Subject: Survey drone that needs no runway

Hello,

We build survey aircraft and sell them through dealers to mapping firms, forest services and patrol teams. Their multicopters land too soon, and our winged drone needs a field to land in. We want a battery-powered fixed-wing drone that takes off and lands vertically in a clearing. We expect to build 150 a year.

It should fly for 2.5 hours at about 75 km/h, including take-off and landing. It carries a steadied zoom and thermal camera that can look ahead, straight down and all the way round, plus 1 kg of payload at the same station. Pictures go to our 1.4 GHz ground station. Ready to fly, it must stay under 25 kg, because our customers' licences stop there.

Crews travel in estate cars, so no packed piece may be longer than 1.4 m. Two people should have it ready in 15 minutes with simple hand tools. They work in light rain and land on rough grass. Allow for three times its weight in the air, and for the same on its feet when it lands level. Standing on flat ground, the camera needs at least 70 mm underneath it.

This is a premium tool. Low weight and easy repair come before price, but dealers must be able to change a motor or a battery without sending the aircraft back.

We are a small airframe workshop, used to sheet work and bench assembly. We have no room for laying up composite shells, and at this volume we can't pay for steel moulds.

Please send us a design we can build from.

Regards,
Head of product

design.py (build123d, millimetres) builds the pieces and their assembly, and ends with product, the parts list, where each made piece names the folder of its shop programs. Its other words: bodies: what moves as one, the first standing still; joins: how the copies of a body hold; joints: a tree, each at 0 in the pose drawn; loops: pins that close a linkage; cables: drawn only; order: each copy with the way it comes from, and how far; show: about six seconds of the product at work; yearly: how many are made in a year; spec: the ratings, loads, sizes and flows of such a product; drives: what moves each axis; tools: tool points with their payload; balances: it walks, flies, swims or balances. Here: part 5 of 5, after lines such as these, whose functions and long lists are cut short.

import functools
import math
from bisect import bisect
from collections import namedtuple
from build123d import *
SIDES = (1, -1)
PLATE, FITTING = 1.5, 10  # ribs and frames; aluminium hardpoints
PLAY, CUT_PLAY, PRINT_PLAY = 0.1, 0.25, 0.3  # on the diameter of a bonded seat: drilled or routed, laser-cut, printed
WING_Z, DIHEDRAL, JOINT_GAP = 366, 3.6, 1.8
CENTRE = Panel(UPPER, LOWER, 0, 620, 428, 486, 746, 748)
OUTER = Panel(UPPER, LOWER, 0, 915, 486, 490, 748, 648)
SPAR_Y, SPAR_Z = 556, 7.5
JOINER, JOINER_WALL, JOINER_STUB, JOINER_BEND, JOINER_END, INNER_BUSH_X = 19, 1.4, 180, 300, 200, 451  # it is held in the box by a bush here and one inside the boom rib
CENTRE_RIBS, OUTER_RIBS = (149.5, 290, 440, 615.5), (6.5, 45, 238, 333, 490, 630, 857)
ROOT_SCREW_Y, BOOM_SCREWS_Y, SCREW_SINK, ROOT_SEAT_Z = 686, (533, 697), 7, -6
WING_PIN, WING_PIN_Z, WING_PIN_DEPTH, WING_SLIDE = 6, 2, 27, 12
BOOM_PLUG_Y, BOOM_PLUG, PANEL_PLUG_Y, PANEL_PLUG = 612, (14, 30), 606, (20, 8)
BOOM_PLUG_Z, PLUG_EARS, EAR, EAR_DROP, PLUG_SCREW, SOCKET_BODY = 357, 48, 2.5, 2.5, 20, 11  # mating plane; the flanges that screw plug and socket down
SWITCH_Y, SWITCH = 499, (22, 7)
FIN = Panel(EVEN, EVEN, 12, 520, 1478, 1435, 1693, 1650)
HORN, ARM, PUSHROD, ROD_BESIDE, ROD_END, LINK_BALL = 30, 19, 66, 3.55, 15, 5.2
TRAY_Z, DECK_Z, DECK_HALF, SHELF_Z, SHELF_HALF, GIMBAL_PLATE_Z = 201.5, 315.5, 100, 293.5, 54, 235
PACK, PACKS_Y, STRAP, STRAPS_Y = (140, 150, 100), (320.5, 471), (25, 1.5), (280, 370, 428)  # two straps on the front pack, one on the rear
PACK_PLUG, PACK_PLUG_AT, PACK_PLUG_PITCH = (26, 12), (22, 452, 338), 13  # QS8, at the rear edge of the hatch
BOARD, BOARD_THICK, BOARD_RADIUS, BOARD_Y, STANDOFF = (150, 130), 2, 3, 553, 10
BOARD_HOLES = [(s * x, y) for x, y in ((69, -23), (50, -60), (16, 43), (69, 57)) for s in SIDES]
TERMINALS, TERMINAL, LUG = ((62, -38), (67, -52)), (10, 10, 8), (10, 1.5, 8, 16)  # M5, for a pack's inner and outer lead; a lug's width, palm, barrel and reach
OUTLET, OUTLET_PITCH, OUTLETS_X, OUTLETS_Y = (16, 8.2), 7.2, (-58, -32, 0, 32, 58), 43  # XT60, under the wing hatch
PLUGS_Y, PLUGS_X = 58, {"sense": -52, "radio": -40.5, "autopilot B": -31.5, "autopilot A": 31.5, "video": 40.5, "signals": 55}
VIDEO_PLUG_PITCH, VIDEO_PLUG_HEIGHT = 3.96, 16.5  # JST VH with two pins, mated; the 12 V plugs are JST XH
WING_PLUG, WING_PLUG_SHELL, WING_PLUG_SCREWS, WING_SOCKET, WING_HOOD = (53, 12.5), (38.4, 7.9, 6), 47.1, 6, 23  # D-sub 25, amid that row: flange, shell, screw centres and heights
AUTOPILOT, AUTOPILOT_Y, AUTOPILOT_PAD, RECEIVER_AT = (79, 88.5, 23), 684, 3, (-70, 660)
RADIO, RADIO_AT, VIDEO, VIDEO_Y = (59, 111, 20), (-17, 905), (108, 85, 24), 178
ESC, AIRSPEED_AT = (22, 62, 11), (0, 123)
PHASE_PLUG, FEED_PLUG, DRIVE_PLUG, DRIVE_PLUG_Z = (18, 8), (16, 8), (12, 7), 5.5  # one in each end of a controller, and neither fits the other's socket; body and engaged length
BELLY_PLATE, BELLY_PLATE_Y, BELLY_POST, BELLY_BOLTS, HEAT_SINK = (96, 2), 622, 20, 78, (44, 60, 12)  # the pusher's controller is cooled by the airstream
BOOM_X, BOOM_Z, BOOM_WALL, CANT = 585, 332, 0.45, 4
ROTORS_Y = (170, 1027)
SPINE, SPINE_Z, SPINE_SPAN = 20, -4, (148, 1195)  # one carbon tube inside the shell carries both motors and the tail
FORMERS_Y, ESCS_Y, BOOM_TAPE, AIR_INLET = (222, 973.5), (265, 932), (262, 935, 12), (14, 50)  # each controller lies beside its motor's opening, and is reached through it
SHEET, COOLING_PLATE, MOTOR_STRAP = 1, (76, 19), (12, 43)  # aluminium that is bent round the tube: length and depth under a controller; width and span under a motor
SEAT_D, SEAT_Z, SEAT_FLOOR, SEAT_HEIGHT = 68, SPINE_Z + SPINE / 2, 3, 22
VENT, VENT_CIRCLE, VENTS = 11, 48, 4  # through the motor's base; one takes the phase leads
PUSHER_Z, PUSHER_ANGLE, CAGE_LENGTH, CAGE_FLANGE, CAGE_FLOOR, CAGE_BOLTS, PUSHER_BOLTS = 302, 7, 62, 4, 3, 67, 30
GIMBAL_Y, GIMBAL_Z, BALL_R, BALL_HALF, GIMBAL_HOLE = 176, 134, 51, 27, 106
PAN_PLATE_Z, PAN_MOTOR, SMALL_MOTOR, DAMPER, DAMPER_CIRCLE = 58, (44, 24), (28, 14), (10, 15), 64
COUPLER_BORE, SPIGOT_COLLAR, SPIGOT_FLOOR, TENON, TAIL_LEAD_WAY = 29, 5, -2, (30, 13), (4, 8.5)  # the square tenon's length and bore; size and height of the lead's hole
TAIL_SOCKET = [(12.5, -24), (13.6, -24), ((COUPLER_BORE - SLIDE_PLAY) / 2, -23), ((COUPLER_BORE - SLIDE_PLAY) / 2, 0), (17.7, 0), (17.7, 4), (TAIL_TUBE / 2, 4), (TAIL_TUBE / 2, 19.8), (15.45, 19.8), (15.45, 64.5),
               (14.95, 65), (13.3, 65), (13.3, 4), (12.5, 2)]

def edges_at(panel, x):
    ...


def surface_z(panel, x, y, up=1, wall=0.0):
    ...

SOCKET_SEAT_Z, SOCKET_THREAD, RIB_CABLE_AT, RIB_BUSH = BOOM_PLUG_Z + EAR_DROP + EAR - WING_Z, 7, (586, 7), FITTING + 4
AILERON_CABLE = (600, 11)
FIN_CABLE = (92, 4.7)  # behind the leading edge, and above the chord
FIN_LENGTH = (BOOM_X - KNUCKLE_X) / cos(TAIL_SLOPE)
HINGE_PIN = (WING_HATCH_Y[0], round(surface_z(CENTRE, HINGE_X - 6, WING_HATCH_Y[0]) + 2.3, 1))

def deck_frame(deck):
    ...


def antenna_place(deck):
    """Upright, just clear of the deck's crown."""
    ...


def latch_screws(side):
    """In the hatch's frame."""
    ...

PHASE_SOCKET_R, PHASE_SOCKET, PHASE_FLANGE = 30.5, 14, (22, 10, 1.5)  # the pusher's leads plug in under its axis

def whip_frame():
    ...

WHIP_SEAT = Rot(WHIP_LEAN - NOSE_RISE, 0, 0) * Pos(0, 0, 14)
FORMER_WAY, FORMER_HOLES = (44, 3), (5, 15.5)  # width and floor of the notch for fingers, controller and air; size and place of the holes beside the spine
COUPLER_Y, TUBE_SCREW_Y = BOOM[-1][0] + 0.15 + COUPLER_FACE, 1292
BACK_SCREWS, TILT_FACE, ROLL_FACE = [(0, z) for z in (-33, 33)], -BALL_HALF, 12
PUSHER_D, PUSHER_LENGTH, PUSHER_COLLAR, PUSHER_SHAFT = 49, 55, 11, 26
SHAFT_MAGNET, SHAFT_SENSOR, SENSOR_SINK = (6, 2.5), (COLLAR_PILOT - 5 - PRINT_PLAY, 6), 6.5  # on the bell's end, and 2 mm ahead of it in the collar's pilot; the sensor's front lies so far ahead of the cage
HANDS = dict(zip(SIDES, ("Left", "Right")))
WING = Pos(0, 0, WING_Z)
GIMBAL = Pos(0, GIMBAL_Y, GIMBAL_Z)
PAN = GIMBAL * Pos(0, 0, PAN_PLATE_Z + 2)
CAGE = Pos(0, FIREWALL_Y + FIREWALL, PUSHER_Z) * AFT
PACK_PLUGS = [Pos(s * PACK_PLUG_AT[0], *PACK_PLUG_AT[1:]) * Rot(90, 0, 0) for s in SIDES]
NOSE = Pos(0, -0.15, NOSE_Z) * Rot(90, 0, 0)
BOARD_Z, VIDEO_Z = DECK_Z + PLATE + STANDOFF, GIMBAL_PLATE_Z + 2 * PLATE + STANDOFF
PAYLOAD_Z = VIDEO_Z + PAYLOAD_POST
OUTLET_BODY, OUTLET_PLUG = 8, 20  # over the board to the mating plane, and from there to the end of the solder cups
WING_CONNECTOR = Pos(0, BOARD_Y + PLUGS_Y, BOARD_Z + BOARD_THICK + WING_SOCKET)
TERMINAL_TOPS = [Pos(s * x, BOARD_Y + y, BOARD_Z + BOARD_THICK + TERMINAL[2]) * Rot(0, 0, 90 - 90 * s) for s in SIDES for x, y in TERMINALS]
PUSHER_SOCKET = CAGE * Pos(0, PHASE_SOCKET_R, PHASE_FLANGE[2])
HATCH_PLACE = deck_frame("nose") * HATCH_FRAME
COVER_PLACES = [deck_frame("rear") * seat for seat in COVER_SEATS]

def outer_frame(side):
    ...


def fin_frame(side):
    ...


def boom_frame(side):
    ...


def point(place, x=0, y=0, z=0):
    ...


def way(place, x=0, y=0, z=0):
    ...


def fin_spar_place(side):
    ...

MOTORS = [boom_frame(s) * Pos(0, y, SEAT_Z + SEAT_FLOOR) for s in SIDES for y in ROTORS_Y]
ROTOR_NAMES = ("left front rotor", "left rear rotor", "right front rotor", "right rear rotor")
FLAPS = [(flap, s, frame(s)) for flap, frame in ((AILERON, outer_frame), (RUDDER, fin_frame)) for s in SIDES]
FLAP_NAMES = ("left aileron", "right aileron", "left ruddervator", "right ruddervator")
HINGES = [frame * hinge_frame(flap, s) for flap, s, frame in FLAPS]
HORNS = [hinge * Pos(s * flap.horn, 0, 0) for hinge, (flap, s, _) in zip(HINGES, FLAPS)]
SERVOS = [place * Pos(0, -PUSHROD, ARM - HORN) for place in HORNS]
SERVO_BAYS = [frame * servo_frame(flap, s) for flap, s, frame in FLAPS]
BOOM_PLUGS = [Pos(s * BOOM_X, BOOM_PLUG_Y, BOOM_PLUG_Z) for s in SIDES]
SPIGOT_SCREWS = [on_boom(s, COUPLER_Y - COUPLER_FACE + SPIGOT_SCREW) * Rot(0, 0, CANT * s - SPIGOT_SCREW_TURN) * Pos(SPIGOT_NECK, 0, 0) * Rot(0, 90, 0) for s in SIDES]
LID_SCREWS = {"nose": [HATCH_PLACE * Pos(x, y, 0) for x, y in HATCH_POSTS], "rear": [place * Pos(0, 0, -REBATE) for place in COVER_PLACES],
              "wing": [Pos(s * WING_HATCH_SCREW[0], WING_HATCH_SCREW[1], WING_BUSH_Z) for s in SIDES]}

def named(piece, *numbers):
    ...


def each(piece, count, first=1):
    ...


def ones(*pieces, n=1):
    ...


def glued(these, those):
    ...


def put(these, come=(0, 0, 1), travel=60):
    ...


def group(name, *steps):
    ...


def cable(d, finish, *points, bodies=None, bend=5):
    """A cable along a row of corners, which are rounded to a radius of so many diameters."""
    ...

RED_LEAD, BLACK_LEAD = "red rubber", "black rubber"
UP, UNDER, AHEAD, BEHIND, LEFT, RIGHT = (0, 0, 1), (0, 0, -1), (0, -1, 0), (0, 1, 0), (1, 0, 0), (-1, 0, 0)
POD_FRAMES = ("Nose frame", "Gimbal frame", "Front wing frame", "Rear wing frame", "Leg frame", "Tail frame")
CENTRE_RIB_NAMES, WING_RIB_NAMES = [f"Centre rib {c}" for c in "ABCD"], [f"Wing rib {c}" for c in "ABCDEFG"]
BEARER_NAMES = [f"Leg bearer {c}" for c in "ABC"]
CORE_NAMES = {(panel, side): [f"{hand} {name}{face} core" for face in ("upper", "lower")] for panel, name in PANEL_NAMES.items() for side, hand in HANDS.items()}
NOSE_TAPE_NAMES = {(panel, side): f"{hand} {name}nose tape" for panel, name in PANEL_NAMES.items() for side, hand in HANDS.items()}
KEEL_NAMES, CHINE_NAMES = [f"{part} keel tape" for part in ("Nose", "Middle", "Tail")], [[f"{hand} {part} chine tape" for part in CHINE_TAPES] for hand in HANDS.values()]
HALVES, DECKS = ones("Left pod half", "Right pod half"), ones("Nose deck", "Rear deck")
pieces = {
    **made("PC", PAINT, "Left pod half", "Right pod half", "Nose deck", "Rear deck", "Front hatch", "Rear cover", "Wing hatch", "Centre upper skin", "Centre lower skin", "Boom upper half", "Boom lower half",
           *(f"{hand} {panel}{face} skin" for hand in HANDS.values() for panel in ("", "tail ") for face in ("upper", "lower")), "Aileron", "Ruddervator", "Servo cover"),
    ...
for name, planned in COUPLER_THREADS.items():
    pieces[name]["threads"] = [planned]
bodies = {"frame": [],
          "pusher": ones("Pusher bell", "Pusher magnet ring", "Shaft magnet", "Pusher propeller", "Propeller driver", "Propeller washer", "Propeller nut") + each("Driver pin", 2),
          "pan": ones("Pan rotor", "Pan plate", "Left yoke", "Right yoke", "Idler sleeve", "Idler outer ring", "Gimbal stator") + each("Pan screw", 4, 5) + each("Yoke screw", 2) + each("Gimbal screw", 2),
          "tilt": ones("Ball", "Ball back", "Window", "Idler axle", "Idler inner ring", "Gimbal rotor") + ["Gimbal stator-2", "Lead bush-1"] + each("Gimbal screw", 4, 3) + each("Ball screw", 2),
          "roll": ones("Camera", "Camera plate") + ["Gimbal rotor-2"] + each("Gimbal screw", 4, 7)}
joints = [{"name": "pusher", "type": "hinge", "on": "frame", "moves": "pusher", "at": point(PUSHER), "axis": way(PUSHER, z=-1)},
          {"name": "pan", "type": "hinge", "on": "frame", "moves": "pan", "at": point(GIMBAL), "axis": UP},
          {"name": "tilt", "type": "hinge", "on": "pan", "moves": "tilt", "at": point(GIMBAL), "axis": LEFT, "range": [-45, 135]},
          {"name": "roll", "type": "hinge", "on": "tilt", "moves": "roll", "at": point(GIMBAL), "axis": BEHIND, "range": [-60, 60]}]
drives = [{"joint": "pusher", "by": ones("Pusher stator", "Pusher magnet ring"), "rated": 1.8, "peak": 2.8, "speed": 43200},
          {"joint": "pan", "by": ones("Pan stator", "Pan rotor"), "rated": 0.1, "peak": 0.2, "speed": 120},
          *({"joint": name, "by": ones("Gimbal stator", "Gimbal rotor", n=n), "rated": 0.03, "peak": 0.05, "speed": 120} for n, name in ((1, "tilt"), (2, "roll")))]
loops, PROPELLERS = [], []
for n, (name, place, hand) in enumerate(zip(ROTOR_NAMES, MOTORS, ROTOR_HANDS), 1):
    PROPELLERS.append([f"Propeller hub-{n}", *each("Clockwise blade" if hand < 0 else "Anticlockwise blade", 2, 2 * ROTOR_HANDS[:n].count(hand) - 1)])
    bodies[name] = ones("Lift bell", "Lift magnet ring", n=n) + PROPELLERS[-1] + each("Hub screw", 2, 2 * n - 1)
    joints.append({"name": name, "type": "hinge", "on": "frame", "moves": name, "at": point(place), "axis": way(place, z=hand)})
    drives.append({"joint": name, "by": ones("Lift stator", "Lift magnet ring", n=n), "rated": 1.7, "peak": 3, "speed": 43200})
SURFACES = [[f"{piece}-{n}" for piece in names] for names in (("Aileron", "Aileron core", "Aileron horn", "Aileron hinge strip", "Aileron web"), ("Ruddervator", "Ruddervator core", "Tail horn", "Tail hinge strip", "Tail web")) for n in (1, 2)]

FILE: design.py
for n, (name, (flap, _, _), at, servo, (surface, filling, lever, tape, _)) in enumerate(zip(FLAP_NAMES, FLAPS, HORNS, SERVOS, SURFACES), 1):
    axis = way(at, x=1)
    bodies.update({name: [surface, filling, lever, f"Horn insert-{n}", *ones("Link screw", "Link ball", n=2 * n)], f"{name} servo": [f"Servo arm-{n}", *ones("Link screw", "Link ball", n=2 * n - 1)],
                   f"{name} rod": [f"Pushrod-{n}", *each("Rod end", 2, 2 * n - 1), *each("Rod nut", 2, 2 * n - 1)]})
    joints += [{"name": name, "type": "hinge", "on": "frame", "moves": name, "at": point(at), "axis": axis, "range": [-flap.throw, flap.throw], "flexes": tape},
               {"name": f"{name} servo", "type": "hinge", "on": "frame", "moves": f"{name} servo", "at": point(servo), "axis": axis},
               {"name": f"{name} rod", "type": "hinge", "on": f"{name} servo", "moves": f"{name} rod", "at": point(servo, z=-ARM), "axis": axis}]
    loops.append({"between": [f"{name} rod", name], "at": point(at, z=-HORN), "axis": axis})
    drives.append({"joint": name, "by": ones("Servo", "Servo arm", n=n), "rated": round(0.8 * HORN / ARM, 1), "peak": round(1.0 * HORN / ARM, 1), "speed": round(400 * ARM / HORN)})

# The wing hatch swings up once its two screws are taken out
HATCH_SCREWS, HATCH_TURNS = [f"{hand.lower()} hatch screw" for hand in HANDS.values()], 11 * 360
bodies["wing hatch"] = ["Wing hatch-1", *each("Wing hatch bush", 2), *each("Moving hinge leaf", 2)]
joints.append({"name": "wing hatch", "type": "hinge", "on": "frame", "moves": "wing hatch", "at": point(WING, 0, *HINGE_PIN), "axis": LEFT, "range": [0, 150], "holds_by": "hand",
               "after": {name: HATCH_TURNS for name in HATCH_SCREWS}})
for n, (name, place) in enumerate(zip(HATCH_SCREWS, LID_SCREWS["wing"]), 1):
    bodies[name] = [f"Wing hatch screw-{n}"]
    joints.append({"name": name, "type": "screw", "on": "frame", "moves": name, "at": point(place), "axis": UP, "pitch": 0.5, "range": [0, HATCH_TURNS], "comes_out": True})

# The six M5 rigging screws are tightened to 3 N m, which is 3 kN, on wedge-lock washers. Thumb screws are locked by a nylon patch, coupler nuts by their drag ring, other screws in metal by medium thread-locker.
# Plugs, pins, spar bushes, wing blocks and lock blocks are bonded while their mates are fitted, which sets them in line. Ribs, bushes and hangers go on dry, and their adhesive is injected.
# Each core is bonded to its skin under vacuum while this lies in its mould. The shells are then closed wet, mould on mould, over tapes that lap every seam by half their width.
# A glass ply in the bond line keeps each aluminium fitting off the carbon.
CENTRE_SKINS, CRADLES = ones("Centre upper skin", "Centre lower skin"), (ones(*BEARER_NAMES[:2]), ones(BEARER_NAMES[2], "Leg frame"))
FAIRINGS, SADDLE_SEALS = ([f"{hand} {piece}-1" for hand in HANDS.values()] for piece in ("root fairing", "saddle seal"))
joins = [
    *glued(HALVES, ones(*POD_FRAMES, *BEARER_NAMES, *KEEL_NAMES, "Pack frame", "Tail collar", "Pitot holder") + DECKS), *glued(*HALVES), *glued("Pitot tube-1", "Pitot holder-1"), *glued("Tail collar-1", ones("Rear deck", "Rear shelf")),
    *(join for half, names in zip(HALVES, CHINE_NAMES) for its_deck, lap in zip(DECKS, ones(*names)) for join in glued(lap, [half, its_deck])),
    *glued("Battery tray-1", ones(*POD_FRAMES[1:4], "Pack frame") + CRADLES[0]), *glued(each("Longeron", 2), ones(*POD_FRAMES[1:4], "Pack frame") + CRADLES[1]), *glued("Gimbal plate-1", ones(*POD_FRAMES[:2], "Airspeed sensor")),
    *glued("Avionics deck-1", ones(*POD_FRAMES[2:4], "Pack frame", "Autopilot pad", "Satellite receiver", "Top pad")), *glued("Autopilot-1", "Autopilot pad-1"), *glued("Rear shelf-1", ones(*POD_FRAMES[4:])),
    *glued(each("Wing block", 2), "Rear wing frame-1"), *glued("Front wing frame-1", [*each("Pin plate", 2), *each("Pack socket", 2), "Pack collar-1"]), *glued("End pad-1", "Gimbal frame-1"), *glued("End pad-2", "Pack frame-1"),
    *glued(CRADLES[0], "Leg block-1"), *glued(CRADLES[1], "Leg block-2"), *glued("Front wing frame-1", ones("Nose deck", "Nose seal")), *glued("Nose deck-1", FAIRINGS), *glued("Rear deck-1", "Rear seal-1"),
    *([half, seal, "glue"] for half, seal in zip(HALVES, SADDLE_SEALS)),
    *(join for half, first in zip(HALVES, (3, 1)) for join in glued(half, each("Front leg spacer", 2, first) + each("Rear leg spacer", 2, first))), *glued("Belly plate-1", ["Heat sink-1", "Motor controller-5"]),
    *glued("Nose deck-1", each("Sill nut", 2) + ones("Whip mount", "Stub antenna")), *glued("Whip socket-1", "Whip mount-1"), *glued("Rear deck-1", each("Sill nut", 4, 3) + ["Stub antenna-2"]),
    *glued("Hatch frame-1", ones("Front hatch", "Hatch tongue") + each("Hatch post", 2)), *glued("Front hatch-1", each("Hatch post", 2)),
    *glued("Left latch plate-1", "Hatch post-1"), *glued("Right latch plate-1", "Hatch post-2"),
    *([band, held, "tie"] for band, pack in zip(each("Strap", 3), named("Battery pack", 1, 1, 2)) for held in (pack, "Battery tray-1")), *(["Shelf strap-1", held, "tie"] for held in ones("Radio", "Rear shelf")),
    *([socket, "Power board-1", "solder"] for socket in [*each("Outlet socket", 5), *each("Pack terminal", 4), "Wing socket-1"]),

    *([f"{kind} plug-{n}", f"Motor controller-{n}", "press"] for kind in ("Phase", "Feed") for n in range(1, 6)), ["Phase plug-6", "Phase socket-1", "press"],
    *([f"{kind} plug-{n}", f"{kind} socket-{n}", "press"] for kind, count in (("Outlet", 5), ("Pack", 2)) for n in range(1, count + 1)), *([pin, "Propeller driver-1", "press"] for pin in each("Driver pin", 2)),
    *glued("Hatch frame-1", each("Hatch magnet", 2)), *glued("Nose deck-1", each("Hatch magnet", 2, 3)), *([f"Hatch magnet-{n}", f"Hatch magnet-{n + 2}", "magnet"] for n in (1, 2)),
    *glued("Front antenna pad-1", "Stub antenna-1"), *glued("Rear antenna pad-1", ["Stub antenna-2", "Rear deck-1"]), *glued("Phase socket-1", "Firewall-1"), *glued("Shaft sensor-1", "Tail collar-1"), *glued("Shaft magnet-1", "Pusher bell-1"), *glued("Lead bush-1", "Idler axle-1"),
    *glued(*CENTRE_SKINS), *glued(CENTRE_SKINS, [copy for name in ("Root rib", "Boom rib", *CENTRE_RIB_NAMES[::3]) for copy in each(name, 2)]),
    *glued("Centre spar-1", [*each("Spar bush", 4), *(copy for name in ("Root rib", "Boom rib", *CENTRE_RIB_NAMES) for copy in each(name, 2))]), *glued("Nose web-1", each("Root rib", 2) + CENTRE_SKINS),
    *glued(CENTRE_SKINS[0], [*ones("Arming switch", "Middle core", "Wing sill"), *each("Fixed hinge leaf", 2)]), *glued("Wing sill-1", "Wing hatch gasket-1"),
    *glued("Wing hatch-1", each("Moving hinge leaf", 2) + each("Wing hatch bush", 2)), *glued(CENTRE_SKINS[1], each("Sill nut", 2, 7)),
    *glued("Left tail top-1", ones("Tail joiner", "Tail dowel")), *glued("Window-1", "Ball-1"), *glued("Slip ring-1", "Pan stator-1"),
    *glued("Idler sleeve-1", ones("Idler outer ring", "Left yoke")), ["Idler inner ring-1", "Idler axle-1", "press"], ["Idler axle-1", "Ball-1", "glue"], ["Pan plate-1", "Left yoke-1", "glue"]]

pan_steps = [
    group("camera", ["Gimbal stator-2", "Gimbal rotor-2"], put("Camera plate-1", AHEAD), put(each("Gimbal screw", 2, 7), AHEAD), put("Camera-1", AHEAD), put(each("Gimbal screw", 2, 9), BEHIND),
          put("Ball back-1", BEHIND), put(each("Gimbal screw", 2, 5), BEHIND)),
    group("ball", ["Ball-1"], put("Window-1", AHEAD), {"put": ["Idler axle-1"], "path": [[-12, 0, 0], [0, 60, 0]]}, put("Lead bush-1", LEFT), put(ones("Gimbal stator", "Gimbal rotor"), RIGHT), put(each("Gimbal screw", 2, 3), LEFT, 70), put(ones("Idler outer ring", "Idler inner ring"), LEFT),
          put("@camera", BEHIND, 90), put(each("Ball screw", 2), BEHIND)),
    group("pan drive", ones("Pan stator", "Pan rotor"), put("Slip ring-1"), put("Pan plate-1", UNDER), put(each("Pan screw", 4, 5), UNDER),
          group("base", ["Gimbal base-1"], put(each("Damper", 4)), put(each("Damper screw", 4), UNDER)), put("@base"), put(each("Pan screw", 4))),
    group("gimbal", ["Left yoke-1"], put("Idler sleeve-1", RIGHT), put("@ball", RIGHT, 110), put("@pan drive", RIGHT, 110), put("Right yoke-1", RIGHT, 80), put(each("Yoke screw", 2), RIGHT), put(each("Gimbal screw", 2), RIGHT))]
pod_steps = [
    group("shelf", ["Rear shelf-1"], put("Radio-1"), {"put": ["Shelf strap-1"], "in_place": "tied"}),
    group("floor", ["Gimbal plate-1"], put(each("Video spacer", 4) + ["Airspeed sensor-1"]), put(each("Spacer screw", 4, 5), UNDER)),
    group("board", ["Power board-1"], put([*each("Outlet socket", 5), *each("Pack terminal", 4), "Wing socket-1"])),
    group("wing seat", ["Rear wing frame-1"], put(each("Wing block", 2), AHEAD), put(each("Wing block screw", 4), BEHIND)),
    group("hull", HALVES[:1], put(ones(*KEEL_NAMES)), put(HALVES[1], RIGHT, 160)),
    group("wing frame", ["Front wing frame-1"], put(each("Pin plate", 2), BEHIND), put(each("Pin plate screw", 4) + each("Pack socket", 2) + ["Pack collar-1"], AHEAD)),
    group("pack stop", ["Pack frame-1"], put("End pad-2", AHEAD)), group("front stop", ["Gimbal frame-1"], put("End pad-1", BEHIND)),
    group("tray", ["Battery tray-1"], put(each("Belly spacer", 4), UNDER), put(each("Belly screw", 4))),
    *(group(f"cradle {n}", frames[:1], put(f"Leg block-{n}", BEHIND), put(frames[1], BEHIND)) for n, frames in enumerate(CRADLES, 1)),
    group("collar", ["Firewall-1"], put("Phase socket-1", BEHIND), put("Tail collar-1", AHEAD), put(each("Collar screw", 4), AHEAD), put("Shaft sensor-1", BEHIND)),
    group("belly", ["Belly plate-1"], put("Motor controller-5"), put("Heat sink-1", UNDER), put("Phase plug-5", RIGHT, 20), put("Feed plug-5", LEFT, 20)),
    {"put": ["Avionics deck-1"]}, put(each("Board spacer", len(BOARD_HOLES)) + ones("Autopilot pad", "Satellite receiver")), put(each("Board screw", len(BOARD_HOLES), len(BOARD_HOLES) + 1), UNDER), put("Top pad-1", UNDER),
    put("@board"), put("Autopilot-1"), put(each("Board screw", len(BOARD_HOLES))),
    put("@wing frame", AHEAD), *(put(each(name, 4)) for name in ("Ring lug", "Terminal washer", "Terminal screw")),
    put("@pack stop", UNDER, 140), put("@tray", BEHIND, 500), put("@wing seat", BEHIND), put("@front stop", AHEAD), put("@cradle 1", UNDER, 80),
    put(each("Longeron", 2), AHEAD, 620), put("@cradle 2", BEHIND, 90), put("@floor", AHEAD), put("Nose frame-1", AHEAD), put("@shelf", BEHIND), put("Tail frame-1", BEHIND, 70), put("@collar", BEHIND),
    put("@hull", UNDER, 220), put(ones(*CHINE_NAMES[0], *CHINE_NAMES[1])), put(SADDLE_SEALS),
    put(each("Front leg spacer", 4) + each("Rear leg spacer", 4), UNDER), put(each("Leg rubber", 8), UNDER), put(each("Leg", 2), UNDER), put(each("Leg rubber", 8, 9), UNDER), put(each("Leg washer", 8), UNDER),
    put(each("Front leg screw", 4) + each("Rear leg screw", 4), UNDER), put("@belly", UNDER), put(each("Belly screw", 4, 5), UNDER),
    *pan_steps, put("@gimbal", UNDER, 160), put(each("Damper screw", 4, 5), UP, 120),
    group("video", ["Video plate-1"], put("Video unit-1"), put(each("Unit screw", 4), UNDER), put(each("Payload spacer", 4)), put(each("Payload screw", 4, 5), UNDER)), put("@video", UP, 80), put(each("Spacer screw", 4), UP, 80),
    put("Payload plate-1", UP, 80), put(each("Payload screw", 4), UP, 80),
    group("nose deck", ["Nose deck-1"], put(each("Sill nut", 2) + each("Hatch magnet", 2, 3), way(HATCH_PLACE, z=-1)), put("Stub antenna-1"), put("Front antenna pad-1", UNDER), put("Whip mount-1", way(deck_frame("nose"), z=1)),
          *(put(name, way(whip_frame() * WHIP_SEAT, z=1)) for name in ones("Whip socket", "Whip antenna"))),
    group("rear deck", ["Rear deck-1"], *(put(name, way(place, z=-1), 12) for name, place in zip(each("Sill nut", 4, 3), COVER_PLACES)), put("Stub antenna-2"), put("Rear antenna pad-1", UNDER)),
    put("@nose deck", UP, 120), put("@rear deck", UP, 80), put([*FAIRINGS, "Rear seal-1"]), put("Nose seal-1", BEHIND, 15), put("Pitot holder-1", AHEAD), put("Pitot tube-1", AHEAD),
    group("pusher drive", ones("Pusher base", "Pusher stator", "Pusher magnet ring", "Pusher bell") + each("Pusher bearing", 2), put("Shaft magnet-1", AHEAD), put("Pusher cage-1", BEHIND, 100), put(each("Pusher screw", 4), BEHIND)),
    put("@pusher drive", BEHIND), put(each("Cage screw", 4), BEHIND, 70), {"put": ["Phase plug-6"], "path": [[0, 10, 0], [0, 0, -40]]}]
centre_steps, wing_steps, mounting_steps = [], [], []
for n, side in enumerate(SIDES, 1):
    hand, out = HANDS[side], (side, 0, 0)

    def sandwich(panel, skins, cored_ribs):
        """Bonds a panel's cores to its skins and to the ribs between them, and the tape into its nose."""
        cores, tape = ones(*CORE_NAMES[panel, side]), f"{NOSE_TAPE_NAMES[panel, side]}-1"
        joins.extend([*([core, its_skin, "glue"] for core, its_skin in zip(cores, skins)), *glued(cores, cored_ribs), *glued(tape, skins)])
        return cores, tape

    def closing(name, frame, skins, cores, tape, *loose_ribs):
        """The two shells of a panel, each with its core, go on from below and from above."""
        above, below = way(frame, z=1), way(frame, z=-1)
        return [group(f"{name} lower shell", skins[1:], put(cores[1], above), put([tape, *loose_ribs], above)), put(f"@{name} lower shell", below),
                group(f"{name} upper shell", skins[:1], put(cores[0], below)), put(f"@{name} upper shell", above)]

    def linkage(k, skins, its_plate):
        """Control surface, servo and pushrod of a panel that is closed."""
        (surface, filling, lever, tape, web), hinge = SURFACES[k - 1], HINGES[k - 1]
        below, aside = way(hinge, z=-1), way(hinge, x=-side)
        joins.extend([*glued(tape, [skins[0], surface]), *glued(surface, [filling, lever]), [f"Horn insert-{k}", lever, "press"], *glued(web, skins), *glued(f"Servo frame-{k}", [skins[1], its_plate])])
        return [group(f"surface {k}", [surface], put(filling, aside, FLAPS[k - 1][0].length + 10)), put(f"@surface {k}", way(hinge, y=1)), put(tape, way(hinge, z=1)), put(lever, below), put(f"Horn insert-{k}", aside, 10),
                put(f"Servo frame-{k}", below), put(ones("Servo", "Servo arm", n=k), below), put(each("Lug screw", 2, 2 * k - 1), below), put(f"Servo cover-{k}", below), put(each("Servo screw", 4, 4 * k - 3), below),
                group(f"pushrod {k}", [f"Pushrod-{k}"], *(put(these, way(hinge, y=end)) for j, end in ((2 * k - 1, -1), (2 * k, 1)) for these in (f"Rod nut-{j}", ones("Rod end", "Link ball", n=j)))),
                put(f"@pushrod {k}", below), put(each("Link screw", 2, 2 * k - 1), aside, 20)]

    ribs = ones("Root rib", *CENTRE_RIB_NAMES[:3], "Boom rib", CENTRE_RIB_NAMES[3], n=n)
    sandwich(CENTRE, CENTRE_SKINS, ribs[2:4])
    joins += [*glued(f"Wing pin-{n}", ribs[0]), *glued(f"Rib bush-{n}", ribs[4]), *glued(ribs[-1], ones("Lock block", "Panel socket", n=n))]
    centre_steps += [*(put(name, out, 190) for name in each("Spar bush", 2, 2 * n - 1)), put(ribs[0], out, 520), put(ribs[1:4]), put(ribs[4], out), put(f"Rib bush-{n}", out), put(ribs[5]),
                     put(f"Wing pin-{n}", AHEAD), put(f"Lock block-{n}"), put(f"Panel socket-{n}", out)]

    frame, skins, ribs = outer_frame(side), ones(f"{hand} upper skin", f"{hand} lower skin"), ones(*WING_RIB_NAMES, n=n)
    span, (joiner, spar, tip_spar, its_plate) = way(frame, x=side), ones("Wing joiner", "Outer spar", "Tip spar", "Wing servo plate", n=n)
    joins += [*glued(*skins), *glued(skins, [*ribs[:2], f"{hand} wing tip-1"]), *glued(joiner, [*ribs[:2], spar]), *glued(spar, [*ribs[2:5], tip_spar]), *glued(tip_spar, ribs[5]), *glued(f"Lock pin-{n}", ribs[:2]),
              *glued(f"Panel plug-{n}", ribs[0]), *glued(its_plate, ribs[2:4])]
    wing_steps += [group(f"{hand} wing", [joiner], *(put(name, span, 220) for name in ribs[:2]), put(spar, span, 110), *(put(name, span, 300) for name in ribs[2:5]), put(tip_spar, span, 90), put(ribs[5], span),
                         put(ones("Lock pin", "Panel plug", n=n), (-side, 0, 0), 90), put(its_plate, way(frame, z=1)), put(f"Aileron web-{n}", BEHIND),
                         *closing(f"{hand} wing", frame, skins, *sandwich(OUTER, skins, ribs[2:]), ribs[6]), put(f"{hand} wing tip-1", span), *linkage(n, skins, its_plate))]

    frame, skins, ribs = fin_frame(side), ones(f"{hand} tail upper skin", f"{hand} tail lower skin"), each("Tail rib", 3, 3 * n - 2)
    span, ends, its_plate = way(fin_spar_place(side), z=1), ones(f"{hand} tail top", f"{hand} tail root"), f"Tail servo plate-{n}"
    joins += [*glued(*skins), *glued(skins, ends), *glued(f"Tail spar-{n}", ribs + ends), *glued(its_plate, ribs[1:]),
              *glued(f"Tail tube-{n}", [ends[1], f"Tail socket-{n}"]), *glued(f"Tail plug-{n}", f"Tail socket-{n}")]
    wing_steps += [group(f"{hand} tail", [f"Tail spar-{n}"], *(put(name, span, 430) for name in ribs), put(its_plate, way(frame, z=1)), put(f"Tail web-{n}", BEHIND),
                         *closing(f"{hand} tail", frame, skins, *sandwich(FIN, skins, ribs)), put(ends[0], [-v for v in span]), put(ends[1], span), *linkage(n + 2, skins, its_plate), put(f"Tail tube-{n}", AHEAD, 80),
                         group(f"{hand} coupler", [f"Tail socket-{n}"], put(f"Tail plug-{n}", AHEAD), put(f"Drag ring-{n}", BEHIND), put(f"Coupler nut-{n}", BEHIND, 90)), put(f"@{hand} coupler", AHEAD, 70), put(f"Tube screw-{n}", LEFT),
                         *[put(ones("Tail joiner", "Tail dowel"), RIGHT, 80)] * (side > 0))]

    top, below, shells, hangers = way(boom_frame(side), z=1), way(boom_frame(side), z=-1), ones("Boom upper half", "Boom lower half", n=n), ones("Front hanger", "Rear hanger", n=n)
    (spine, seat, spigot), formers, bays, steps = ones("Boom spine", "Plug seat", "Boom spigot", n=n), ones("Front boom former", "Rear boom former", n=n), (2 * n - 1, 2 * n), []
    tapes, coolers, controllers, inserts = (named(name, *bays) for name in ("Boom tape", "Cooling plate", "Motor controller", "Seat insert"))
    straps = each("Motor strap", 4, 4 * n - 3)
    joins += [*glued(spine, [*hangers, *formers, *straps, *coolers, seat, spigot]), *glued(spigot, f"Tail jack-{n}"), *([insert, seat, "press"] for insert in inserts),
              *glued(*shells), *glued(shells, [*formers, *tapes, spigot]), *glued(shells[0], hangers[0])]
    for k, to_wing, bay_y, motor_y in zip(bays, (BEHIND, AHEAD), ESCS_Y, ROTORS_Y):
        joins += [*glued(f"Cooling plate-{k}", f"Motor controller-{k}"), *glued(f"Grommet-{k}", f"Lift base-{k}")]
        wing_steps.append(group(f"controller {k}", [f"Cooling plate-{k}"], put(f"Motor controller-{k}", top), put(f"Feed plug-{k}", to_wing, 20)))
        steps += [group(f"motor {k}", ones("Lift base", "Lift stator", "Lift magnet ring", "Lift bell", n=k) + each("Lift bearing", 2, 2 * k - 1), put(f"Grommet-{k}", below)),
                  {"put": [f"Phase plug-{k}"], "path": [[0, (motor_y - bay_y) / 2, 0], way(boom_frame(side), z=40)]}, put(f"Motor seat-{k}", top), put(f"@motor {k}", top), put(each("Motor screw", 4, 4 * k - 3), below)]
    wing_steps += [group(f"{hand} spine", [spine], put(hangers[0], AHEAD, 400), put(hangers[1], BEHIND, 520), put(formers[0], AHEAD, 120), put(formers[1], BEHIND, 270), put(straps, below), put(seat, top), put(inserts),
                         *(put(f"@controller {k}", top) for k in bays), put(spigot, BEHIND), put(f"Tail jack-{n}", BEHIND), put(f"Spigot screw-{n}", way(SPIGOT_SCREWS[n - 1], z=1))),
                   group(f"{hand} boom", [shells[1]], *({"put": [name], "path": [way(boom_frame(side), x=-4 * flank), way(boom_frame(side), z=30)]} for name, flank in zip(tapes, SIDES)),
                         put(f"@{hand} spine", top), put(shells[0], top), put(f"Boom plug-{n}"), put(named("Plug screw", *bays)), *steps)]
    mounting_steps += [put(f"@{hand} boom", UNDER, 80), put(named("Lock washer", n, n + 2)), put(ones("Long thumb screw", "Thumb screw", n=n)), put(f"@{hand} wing", out, JOINER_STUB + 20), put(f"Lock screw-{n}")]

order = [
    *pod_steps,
    group("upper shell", CENTRE_SKINS[:1], put(ones("Middle core", "Wing sill", *(CORE_NAMES[CENTRE, side][0] for side in SIDES)), UNDER), put(ones("Wing hatch gasket", "Arming switch"))),
    group("lower shell", CENTRE_SKINS[1:], put(ones(*(CORE_NAMES[CENTRE, side][1] for side in SIDES))), put(ones(*(NOSE_TAPE_NAMES[CENTRE, side] for side in SIDES)))),
    group("centre wing", ["Centre spar-1"], *centre_steps, put("Nose web-1", AHEAD), put("@lower shell", UNDER), put("@upper shell"), put(each("Boom socket", 2) + each("Sill nut", 2, 7), UNDER), put(each("Socket screw", 4), UNDER)),
    {"put": ["@centre wing"], "path": [[0, WING_SLIDE, 0], [0, 0, 120]]}, put(each("Lock washer", 2, 5)), put(named("Thumb screw", 3, 4)),
    put([*each("Outlet plug", 5), "Wing plug-1"]), put(each("Wing plug screw", 2)),
    *wing_steps, *mounting_steps,
    group("tail", ["@Left tail"], put("@Right tail", RIGHT, 80), put("Tail screw-1")), put("@tail", BEHIND),
    {"put": ["Battery pack-2"], "path": [[0, PACKS_Y[0] - PACKS_Y[1], 0], [0, 0, 220]]}, put("Battery pack-1", UP, 220), {"put": each("Strap", 3), "in_place": "tied"}, {"put": each("Pack plug", 2), "path": [[0, -60, 0], [0, 0, 100]]},
    group("lid", ["Front hatch-1"], put(ones("Left latch plate", "Right latch plate"), way(HATCH_PLACE, z=-1)),
          *(put(name, way(HATCH_PLACE * place, z=1)) for name, place in zip(each("Latch screw", 4), latch_screws(1) + latch_screws(-1)))),
    group("hatch", ["Hatch frame-1"], put(["Hatch tongue-1", *each("Hatch magnet", 2)], way(HATCH_PLACE, z=-1)), put("@lid", way(HATCH_PLACE, z=1)), put(each("Hatch post", 2), way(HATCH_PLACE, z=1))),
    {"put": ["@hatch"], "turn": {"at": point(HATCH_PLACE, z=12), "axis": LEFT, "angle": 5.6}, "path": [way(HATCH_PLACE, y=8, z=0.5), [0, 0, 90]]}, put(each("Hatch screw", 2), way(HATCH_PLACE, z=1)),
    put("Rear cover-1", way(deck_frame("rear"), z=1)), *(put(name, way(place, z=1)) for name, place in zip(each("Cover screw", 4), COVER_PLACES)),
    group("wing hatch", ["Wing hatch-1"], put(each("Wing hatch bush", 2)), *(put(ones("Fixed hinge leaf", "Moving hinge leaf", n=n)) for n in (1, 2))), put("@wing hatch"), put(each("Wing hatch screw", 2)),
    *(step for n, place in enumerate(MOTORS, 1) for step in (put(PROPELLERS[n - 1], way(place, z=1)), put(each("Hub screw", 2, 2 * n - 1), way(place, z=1)))),
    group("driver", ["Propeller driver-1"], put(each("Driver pin", 2), BEHIND)), *(put(name, BEHIND) for name in ("@driver", *ones("Pusher propeller", "Propeller washer", "Propeller nut")))]

# Rails, all from the power board:
#   44.4 V, 88 A in hover, 140 A in transition, 272 A at peak: two packs in parallel, each by a 150 A fuse, a QS8 plug and 8 AWG leads with ring lugs to a pair of M5 terminals, and on through the shunts.
#     Four lift controllers, 22 A each and 55 A at peak, by XT60 plugs and pairs of 14 AWG through the wing and the boom plugs; the pusher's controller, 14 A in cruise, 33 A in a climb and 52 A at peak.
#     Feed and motor each plug into the controller, which feeds its motor by three phase leads of 14 AWG, and brakes it electrically.
#     A lift rotor gives 104 N at 7,200 rpm and 2.6 N m, and 90 N on spent packs; the pusher takes 0.9 N m in cruise, 1.7 in a climb of 2 m/s and 2.2 standing.
#   7.4 V, two rails of 5 A: each feeds one aileron's and one ruddervator's servo (2 A at stall), each by a fuse and a three-core lead of its own, through the panel plugs, or the boom and tail plugs.
#     These four leads, the lift controllers' signals and the arming switch leave the pod by the one wing plug; the four XT60 plugs beside it may go in any of the outer outlets.
#     The autopilot is joined to the wing plug by one twelve-core lead to the board, and reads current (8.3 mV an amp) and voltage by a screened lead of their own.
#   12 V, two rails of 3 A: one for each of the autopilot's inputs; the second also feeds the radio, by a fuse. The autopilot gives 5 V to the satellite receiver, the airspeed sensor and the pusher's shaft sensor, by which it parks the blades level before landing.
#   24 V, 2 A: video unit and gimbal, by a latched JST VH plug that fits no other socket of the board; the slip ring feeds the tilt and roll motors, their encoders and the camera, and carries their signals. The video unit sends its stream to the radio.
#   The arming switch is wired to the autopilot and cuts the signal of all five controllers; unplugging the packs isolates them.
PACK_TOP, AUTOPILOT_REAR, AUTOPILOT_TOP, AUTOPILOT_SIDE = TRAY_Z + PLATE + PACK[2], AUTOPILOT_Y + AUTOPILOT[1] / 2, DECK_Z + PLATE + AUTOPILOT_PAD + AUTOPILOT[2], AUTOPILOT[0] / 2
VIDEO_SIDE, RADIO_FRONT, BOARD_TOP, SOCKET_SIDE = VIDEO[0] / 2, RADIO_AT[1] - RADIO[1] / 2, BOARD_Z + BOARD_THICK, BOOM_X - BOOM_PLUG[0] / 2
INTO_BALL = [point(PAN, z=6), point(PAN, z=-4), *(point(GIMBAL, x, -0.7, z) for x, z in ((30, 56), (38, 40), (38, 0), (21, 0)))]
PACK_LEAD, LEAD, LEAD_PITCH, ESC_END = 6.5, 3.6, 3.8, ESC[1] / 2 + DRIVE_PLUG[0]
LANE_Z, SOCKET_Z, OVER_SPAR_Z = 371, 366, 387  # where the leads run in the wing, enter the booms' sockets, and cross the spar
HANGER_LANE, HANGER_LANES_Z, ESC_LANE_Z = 12.5, (13, 16.8), SEAT_Z + PLAY / 2 + SHEET + DRIVE_PLUG_Z  # in a boom: beside the hangers' heads, and on top of the spine
PHASES = ((-LEAD_PITCH / 2, 1.1), (LEAD_PITCH / 2, 1.1), (0, -2.2))  # three leads in a bundle
SLACK, SLACK_START, SLACK_Z = (13, 24, 5), 50, (8.3, 12.1, 15)  # a controller's feed lies in waves on the spine, so that it can be drawn out: half width, pitch and count; from the hanger; each lead's height


def pair(d, apart, *points, **more):
    """A red and a black lead, side by side."""
    return [cable(d, finish, *(Vector(p) + Vector(apart) * side for p in points), **more) for side, finish in zip(SIDES, (RED_LEAD, BLACK_LEAD))]


def from_plug(name, top, height=7):
    """Straight up out of a plug on the board."""
    return [(PLUGS_X[name], BOARD_Y + PLUGS_Y, z) for z in (BOARD_TOP + height, top)]


def to_autopilot(name):
    """The leads from the outer plugs cross over the others."""
    x = PLUGS_X[name]
    x, y, top = (x, 652, 356) if abs(x) < AUTOPILOT_SIDE else (x / 3, 670, 362)
    return [*from_plug(name, top), (x, y, top), (x, y, AUTOPILOT_TOP)]


def from_wing_plug(x, top):
    """Up out of its hood, and aft, clear of its screws."""
    return [(x, BOARD_Y + PLUGS_Y, point(WING_CONNECTOR, z=WING_HOOD)[2]), (x, BOARD_Y + PLUGS_Y, top), (x * 2, BOARD_Y + PLUGS_Y + 34 - abs(x), top)]


def from_outlet(x, top):
    return [(x, BOARD_Y + OUTLETS_Y, z) for z in (BOARD_TOP + OUTLET_BODY + OUTLET_PLUG, top)]


def to_belly(side, y):
    """Round the tray's edge to an end of the pusher's controller."""
    return [(side * x, BELLY_PLATE_Y + y, z) for x, z in ((78, 255), (78, 191), (ESC_END, 187))]


cables = [
    *(lead for place, y in zip(PACK_PLUGS, (387.5, 404)) for x, _, z in [point(place)] for lead in pair(PACK_LEAD, (-PACK_PLUG_PITCH / 2, 0, 0), (x, y, PACK_TOP), (x, y, z), point(place, z=26))),
    *(cable(PACK_LEAD, RED_LEAD if dx < 0 else BLACK_LEAD, start, (start[0], *end[1:]), end, bend=3.2)
      for place, side, tops in zip(PACK_PLUGS, SIDES, (TERMINAL_TOPS[:2], TERMINAL_TOPS[2:])) for dx, top in zip((-side * PACK_PLUG_PITCH / 2, side * PACK_PLUG_PITCH / 2), tops)
      for start, end in [(point(place, dx, 0, -26), point(top, -LUG[3], 0, LUG[2] / 2))]),
    *(cable(LEAD, finish, *from_outlet(side * 2.5, 374), (side * 2.5, 646 - 2 * side, 374), (72 + 2 * side, 662 - 2 * side, 370), (74, 654 - 2 * side, 300), *to_belly(1, -2 * side), bend=3.2) for side, finish in zip(SIDES, (RED_LEAD, BLACK_LEAD))),
    cable(2, BLACK_LEAD, (AUTOPILOT_SIDE, 672, 332), (74, 672, 332), (74, 666, 300), *to_belly(1, 6)),
    *(cable(LEAD, BLACK_LEAD, *to_belly(-1, -k * LEAD_PITCH)[::-1], (k * LEAD_PITCH - 30, 690, 260), (k * LEAD_PITCH, 780, 262), (k * LEAD_PITCH, 985, 272),
            *(point(PUSHER_SOCKET, k * LEAD_PITCH, 0, -z) for z in (40, PHASE_SOCKET))) for k in (-1, 0, 1)),
    *(cable(LEAD, BLACK_LEAD, *(point(PUSHER_SOCKET, k * LEAD_PITCH, 0, DRIVE_PLUG[0] + z) for z in (0, 8)), *(point(CAGE, k * LEAD_PITCH, r, CAGE_LENGTH - 7.8) for r in (40, PUSHER_D / 2 - 0.3)), bend=3.2) for k in (-1, 0, 1)),
    *(lead for name in ("autopilot A", "autopilot B") for lead in pair(2, (1.25, 0, 0), *to_autopilot(name))), cable(4, BLACK_LEAD, *to_autopilot("signals"), bend=3.2), cable(3, BLACK_LEAD, *to_autopilot("sense")),
    *pair(2, (1.25, 0, 0), *from_plug("radio", 350), (-46, 682, 346), (-46, 720, 334), (-30, 815, 308), (-30, RADIO_FRONT, 306)),
    *pair(2, (1.25, 0, 0), *from_plug("video", 356, VIDEO_PLUG_HEIGHT), (40, 630, 355), (86, 630, 342), (86, 450, 338), (101, 400, 322), (101, 270, 258), (96, 222, 258), (VIDEO_SIDE, 205, 262)),
    cable(3, BLACK_LEAD, (-AUTOPILOT_SIDE, 672, 340), (-64, 672, 341), (-64, 672, 330)),
    cable(3, BLACK_LEAD, (-20, AUTOPILOT_REAR, 330), (-20, 760, 326), (-20, 820, 306), (-20, RADIO_FRONT, 306)),
    cable(2, BLACK_LEAD, (20, AUTOPILOT_REAR, 330), (20, 760, 326), (24, 825, 303), (24, 1000, 303), (0, 1040, PUSHER_Z), point(CAGE, z=-SENSOR_SINK)),
    cable(4, BLACK_LEAD, (AUTOPILOT_SIDE, 645, 334), (95, 645, 334), (95, 450, 334), (106, 400, 314), (106, 270, 250), (99, 220, 250), (VIDEO_SIDE, 190, 262)),
    cable(4, BLACK_LEAD, (-VIDEO_SIDE, 195, 268), (-89, 195, 264), (-93, 270, 256), (-93, 600, 260), (-50, 680, 280), (-25, 780, 303), (-8, 820, 305), (-8, RADIO_FRONT, 305)),
    *pair(2.5, (0, 1.5, 0), (VIDEO_SIDE, GIMBAL_Y, 264), (74, GIMBAL_Y, 264), (74, GIMBAL_Y, 243), (0, GIMBAL_Y, 243), point(PAN, z=24)),
    cable(2.5, BLACK_LEAD, (-VIDEO_SIDE, GIMBAL_Y, 264), (-74, GIMBAL_Y, 264), (-74, GIMBAL_Y, 243), (-3, GIMBAL_Y, 243), point(PAN, -3, 0, 24)),
    cable(2, BLACK_LEAD, *INTO_BALL, point(GIMBAL, 22, 36, 0), point(GIMBAL, 0, 40, 0), point(GIMBAL, 0, ROLL_FACE - 2, 0), bodies=["pan"] * 5 + ["tilt"] * 4),
    *pair(1.2, (0, 1.1, 1.2), *INTO_BALL, point(GIMBAL, 22, 24, 0), point(GIMBAL, SMALL_MOTOR[0] / 2, 24, 0), bodies=["pan"] * 5 + ["tilt"] * 3),
    *pair(1.2, (0, 0.7, 0), point(PAN, z=6), point(PAN, z=-4), point(GIMBAL, -26, 0, 56), point(GIMBAL, -34, 0, 40), point(GIMBAL, -38, 0, 14), bodies=["pan"] * 5),
    *(cable(3.5, "clear", point(NOSE, x, 0, z), (2.5 * x, 70, 250), (2.5 * x, 95, 243), (2.5 * x, AIRSPEED_AT[1] - 10, 243)) for x, z in ((0, -22), (2.7, -16))),
    cable(2.5, BLACK_LEAD, (-15, AIRSPEED_AT[1], 243), (-62, 120, 244), (-99, 222, 260), (-101, 270, 260), (-101, 400, 326), (-88, 470, 336), (-88, 600, 336), (-70, 650, 338), (-AUTOPILOT_SIDE, 650, 338)),
    cable(2.5, BLACK_LEAD, point(whip_frame() * WHIP_SEAT, z=-25), (0, 55, 262), (-42, 106, 254), (-68, 130, 252), (-100, 230, 248), (-100, 600, 250), (-62, 680, 270), (-45, 780, 305), (-40, RADIO_FRONT, 305)),
    cable(2.5, BLACK_LEAD, point(antenna_place("nose"), z=-8), point(antenna_place("nose"), z=-36), (-72, 442, 352), (-80, 500, 345), (-80, 650, 345), (-80, 650, 330)),
    cable(2.5, BLACK_LEAD, point(antenna_place("rear"), z=-8), point(antenna_place("rear"), z=-26), (-30, 900, 321), (-35, 820, 320), (-70, 720, 326), (-70, RECEIVER_AT[1] + 27.5, 325)),
    cable(2, BLACK_LEAD, *((0, SWITCH_Y, WING_Z + surface_z(CENTRE, 0, SWITCH_Y) - drop) for drop in (9, 17)), (-2, 522, 375), (-4, 533, OVER_SPAR_Z), (-7, 585, OVER_SPAR_Z), (-7, BOARD_Y + PLUGS_Y, 380), from_wing_plug(-7, 0)[0])]
for side, plug, *bay_places in zip(SIDES, BOOM_PLUGS, SERVO_BAYS[:2], SERVO_BAYS[2:]):
    boom, panel, fin, hand = boom_frame(side), outer_frame(side), fin_frame(side), HANDS[side].lower()

    def to_socket(y):
        return [(side * 500, y, LANE_Z), (side * SOCKET_SIDE, y, SOCKET_Z)]

    def from_boom_plug(flank, end, z):
        """Out of a corner of its body, round the post and past the hanger."""
        hanger_y = BOOM_SCREWS_Y[end > 0]
        return [point(plug, flank * (BOOM_PLUG[0] / 2 - 0.6), end * (BOOM_PLUG[1] / 2 - 0.6), BOOM_Z + z - BOOM_PLUG_Z), *(point(boom, flank * HANGER_LANE, y, z) for y in (BOOM_PLUG_Y + end * 34, hanger_y + end * 24))]

    def waves(flank, end, z):
        (half, pitch, count), start = SLACK, BOOM_SCREWS_Y[end > 0] + end * SLACK_START
        return [point(boom, flank * s * half * (-1) ** k, start + end * k * pitch, z) for k in range(count) for s in SIDES] + [point(boom, flank * half * (-1) ** count, start + end * count * pitch, z)]

    for k, (x, pole) in enumerate((x, pole) for x in OUTLETS_X[:2:-1] for pole in SIDES):
        x, y = x + pole * OUTLET_PITCH / 2, 600 + k * LEAD_PITCH
        cables.append(cable(LEAD, RED_LEAD if pole == side else BLACK_LEAD, *from_outlet(side * x, LANE_Z), (side * (x + 28), y, LANE_Z), *to_socket(y)))
    for y, motor, end in zip(ESCS_Y, ROTORS_Y, (-1, 1)):
        for (d, finish, flank, z, x), low in zip(((LEAD, RED_LEAD, 1, HANGER_LANES_Z[0], LEAD_PITCH), (LEAD, BLACK_LEAD, 1, HANGER_LANES_Z[1], 0), (2, BLACK_LEAD, -1, HANGER_LANES_Z[1], -LEAD_PITCH)), SLACK_Z):
            cables.append(cable(d, finish, *from_boom_plug(flank, end, z), *waves(flank, end, low), *(point(boom, x, y - end * (ESC_END + run), ESC_LANE_Z) for run in (8, 0))))
        for dx, dz in PHASES:
            run = [(0, y + end * ESC_END, ESC_LANE_Z), (0, motor - end * 40.5, ESC_LANE_Z), (22.5, motor - end * 39, 10), (23, motor - end * 24, -6.5), (VENT_CIRCLE / 2, motor - end * dz, -6.5)]
            cables.append(cable(LEAD, BLACK_LEAD, *(point(boom, x + dx, at, z + dz) for x, at, z in run), point(boom, VENT_CIRCLE / 2 + dx, motor - end * dz, SEAT_Z + SEAT_FLOOR + 9), bend=3.2))
    cables += [
        cable(3, BLACK_LEAD, *from_wing_plug(side * 14.5, LANE_Z), (side * 90, 624, LANE_Z), *to_socket(623), bend=3.2),
        cable(3, BLACK_LEAD, *from_wing_plug(side * 18, LANE_Z), (side * 90, 618, LANE_Z), *to_socket(618), bend=3.2),
        cable(3, BLACK_LEAD, *from_wing_plug(side * 11, 376), (side * 450, 598, 376), *((side * x, RIB_CABLE_AT[0], WING_Z + RIB_CABLE_AT[1]) for x in (540, CENTRE.x1 - 9.5)),
              (side * (CENTRE.x1 - 9.5), PANEL_PLUG_Y - PANEL_PLUG[0] / 2, WING_Z + SPAR_Z)),
        cable(3, BLACK_LEAD, (side * (CENTRE.x1 + 17), PANEL_PLUG_Y, WING_Z + SPAR_Z), *(point(panel, side * (OUTER_RIBS[2] + x), *AILERON_CABLE) for x in (-20, 15)), point(bay_places[0], -side * 14, 0, 10.5), point(bay_places[0], side * 5, 0, 5.5)),
        cable(3, BLACK_LEAD, *from_boom_plug(-1, 1, HANGER_LANES_Z[0]), *(point(boom, -FORMER_HOLES[1], y, SPINE_Z) for y in (BOOM_SCREWS_Y[1] + SLACK_START, FORMERS_Y[1] + 8)), *(point(boom, -HANGER_LANE - 0.3, ROTORS_Y[1] + y, -3) for y in (-28, 40)),
              *(point(boom, x, y, TAIL_LEAD_WAY[1]) for x, y in ((-HANGER_LANE - 0.3, 1100), (0, 1140), (0, COUPLER_Y + TAIL_SOCKET[0][1] - 14)))),
        cable(3, BLACK_LEAD, point(boom, 0, COUPLER_Y + TAIL_SOCKET[0][1] + 18, 0), *(point(fin, side * x, edges_at(FIN, x)[0] + FIN_CABLE[0], z) for x, z in ((FIN_LENGTH, 0), (435, FIN_CABLE[1]), (400, FIN_CABLE[1]))), point(bay_places[1], side * 12, 0, 10.5), point(bay_places[1], -side * 5, 0, 5.5))]

product = {
    "name": "Fixed-wing VTOL survey drone", "yearly": 150, "balances": True,
    "pieces": pieces, "bodies": bodies, "joins": joins, "joints": joints, "loops": loops, "drives": drives, "order": order, "cables": cables,
    "tools": [{"on": "Payload plate-1", "at": [0, VIDEO_Y, PAYLOAD_Z + PLATE], "payload_kg": 1}],
    "show": [{"move": {**{name: 1080 for name in ROTOR_NAMES}, "tilt": 30}, "seconds": 1.5, "steady": True},
             {"move": {**{name: 2160 for name in ROTOR_NAMES}, "pusher": 1080, "pan": 90, "left ruddervator": -22, "right ruddervator": -22}, "seconds": 1.5, "steady": True},
             {"move": {"pusher": 2520, "pan": -60, "tilt": 90, "roll": 30, "left aileron": 18, "right aileron": -18, "left ruddervator": 22}, "seconds": 1.5, "steady": True},
             {"move": {"pusher": 3960, "pan": 0, "tilt": 0, "roll": 0, **{name: 0 for name in FLAP_NAMES}}, "seconds": 1.5, "steady": True}],
    # The centre of gravity lies 20 mm ahead of the middle of the four rotors, at about 40% of the mean chord: the front pair carries 52% in hover, and the large tail keeps it stable at top speed
    # Endurance: of the packs' 2.2 kWh, 3 minutes of hover take 0.2, and 2.5 hours at 75 km/h take 1.7 (15 A with the avionics); the rest is reserve
    "spec": {"size": [3200, 1760, 625], "grams": 20500, "volts": 44.4, "run_hours": 2.5,
             # The pusher's static thrust; on each side an outer panel's lift at 3.3 g, the tail's load and two rotors at full power
             "loads": [{"on": "Pusher cage-1", "newtons": 85, "way": AHEAD},
                       *(load for n, s in enumerate(SIDES, 1) for load in ({"on": f"Outer spar-{n}", "newtons": 185, "way": UP, "at": point(outer_frame(s), s * 440, SPAR_Y, SPAR_Z)}, {"on": f"Tail tube-{n}", "newtons": 57, "way": UP},
                                                                           *({"on": seat, "newtons": 104, "way": UP} for seat in each("Motor seat", 2, 2 * n - 1))))]},
}
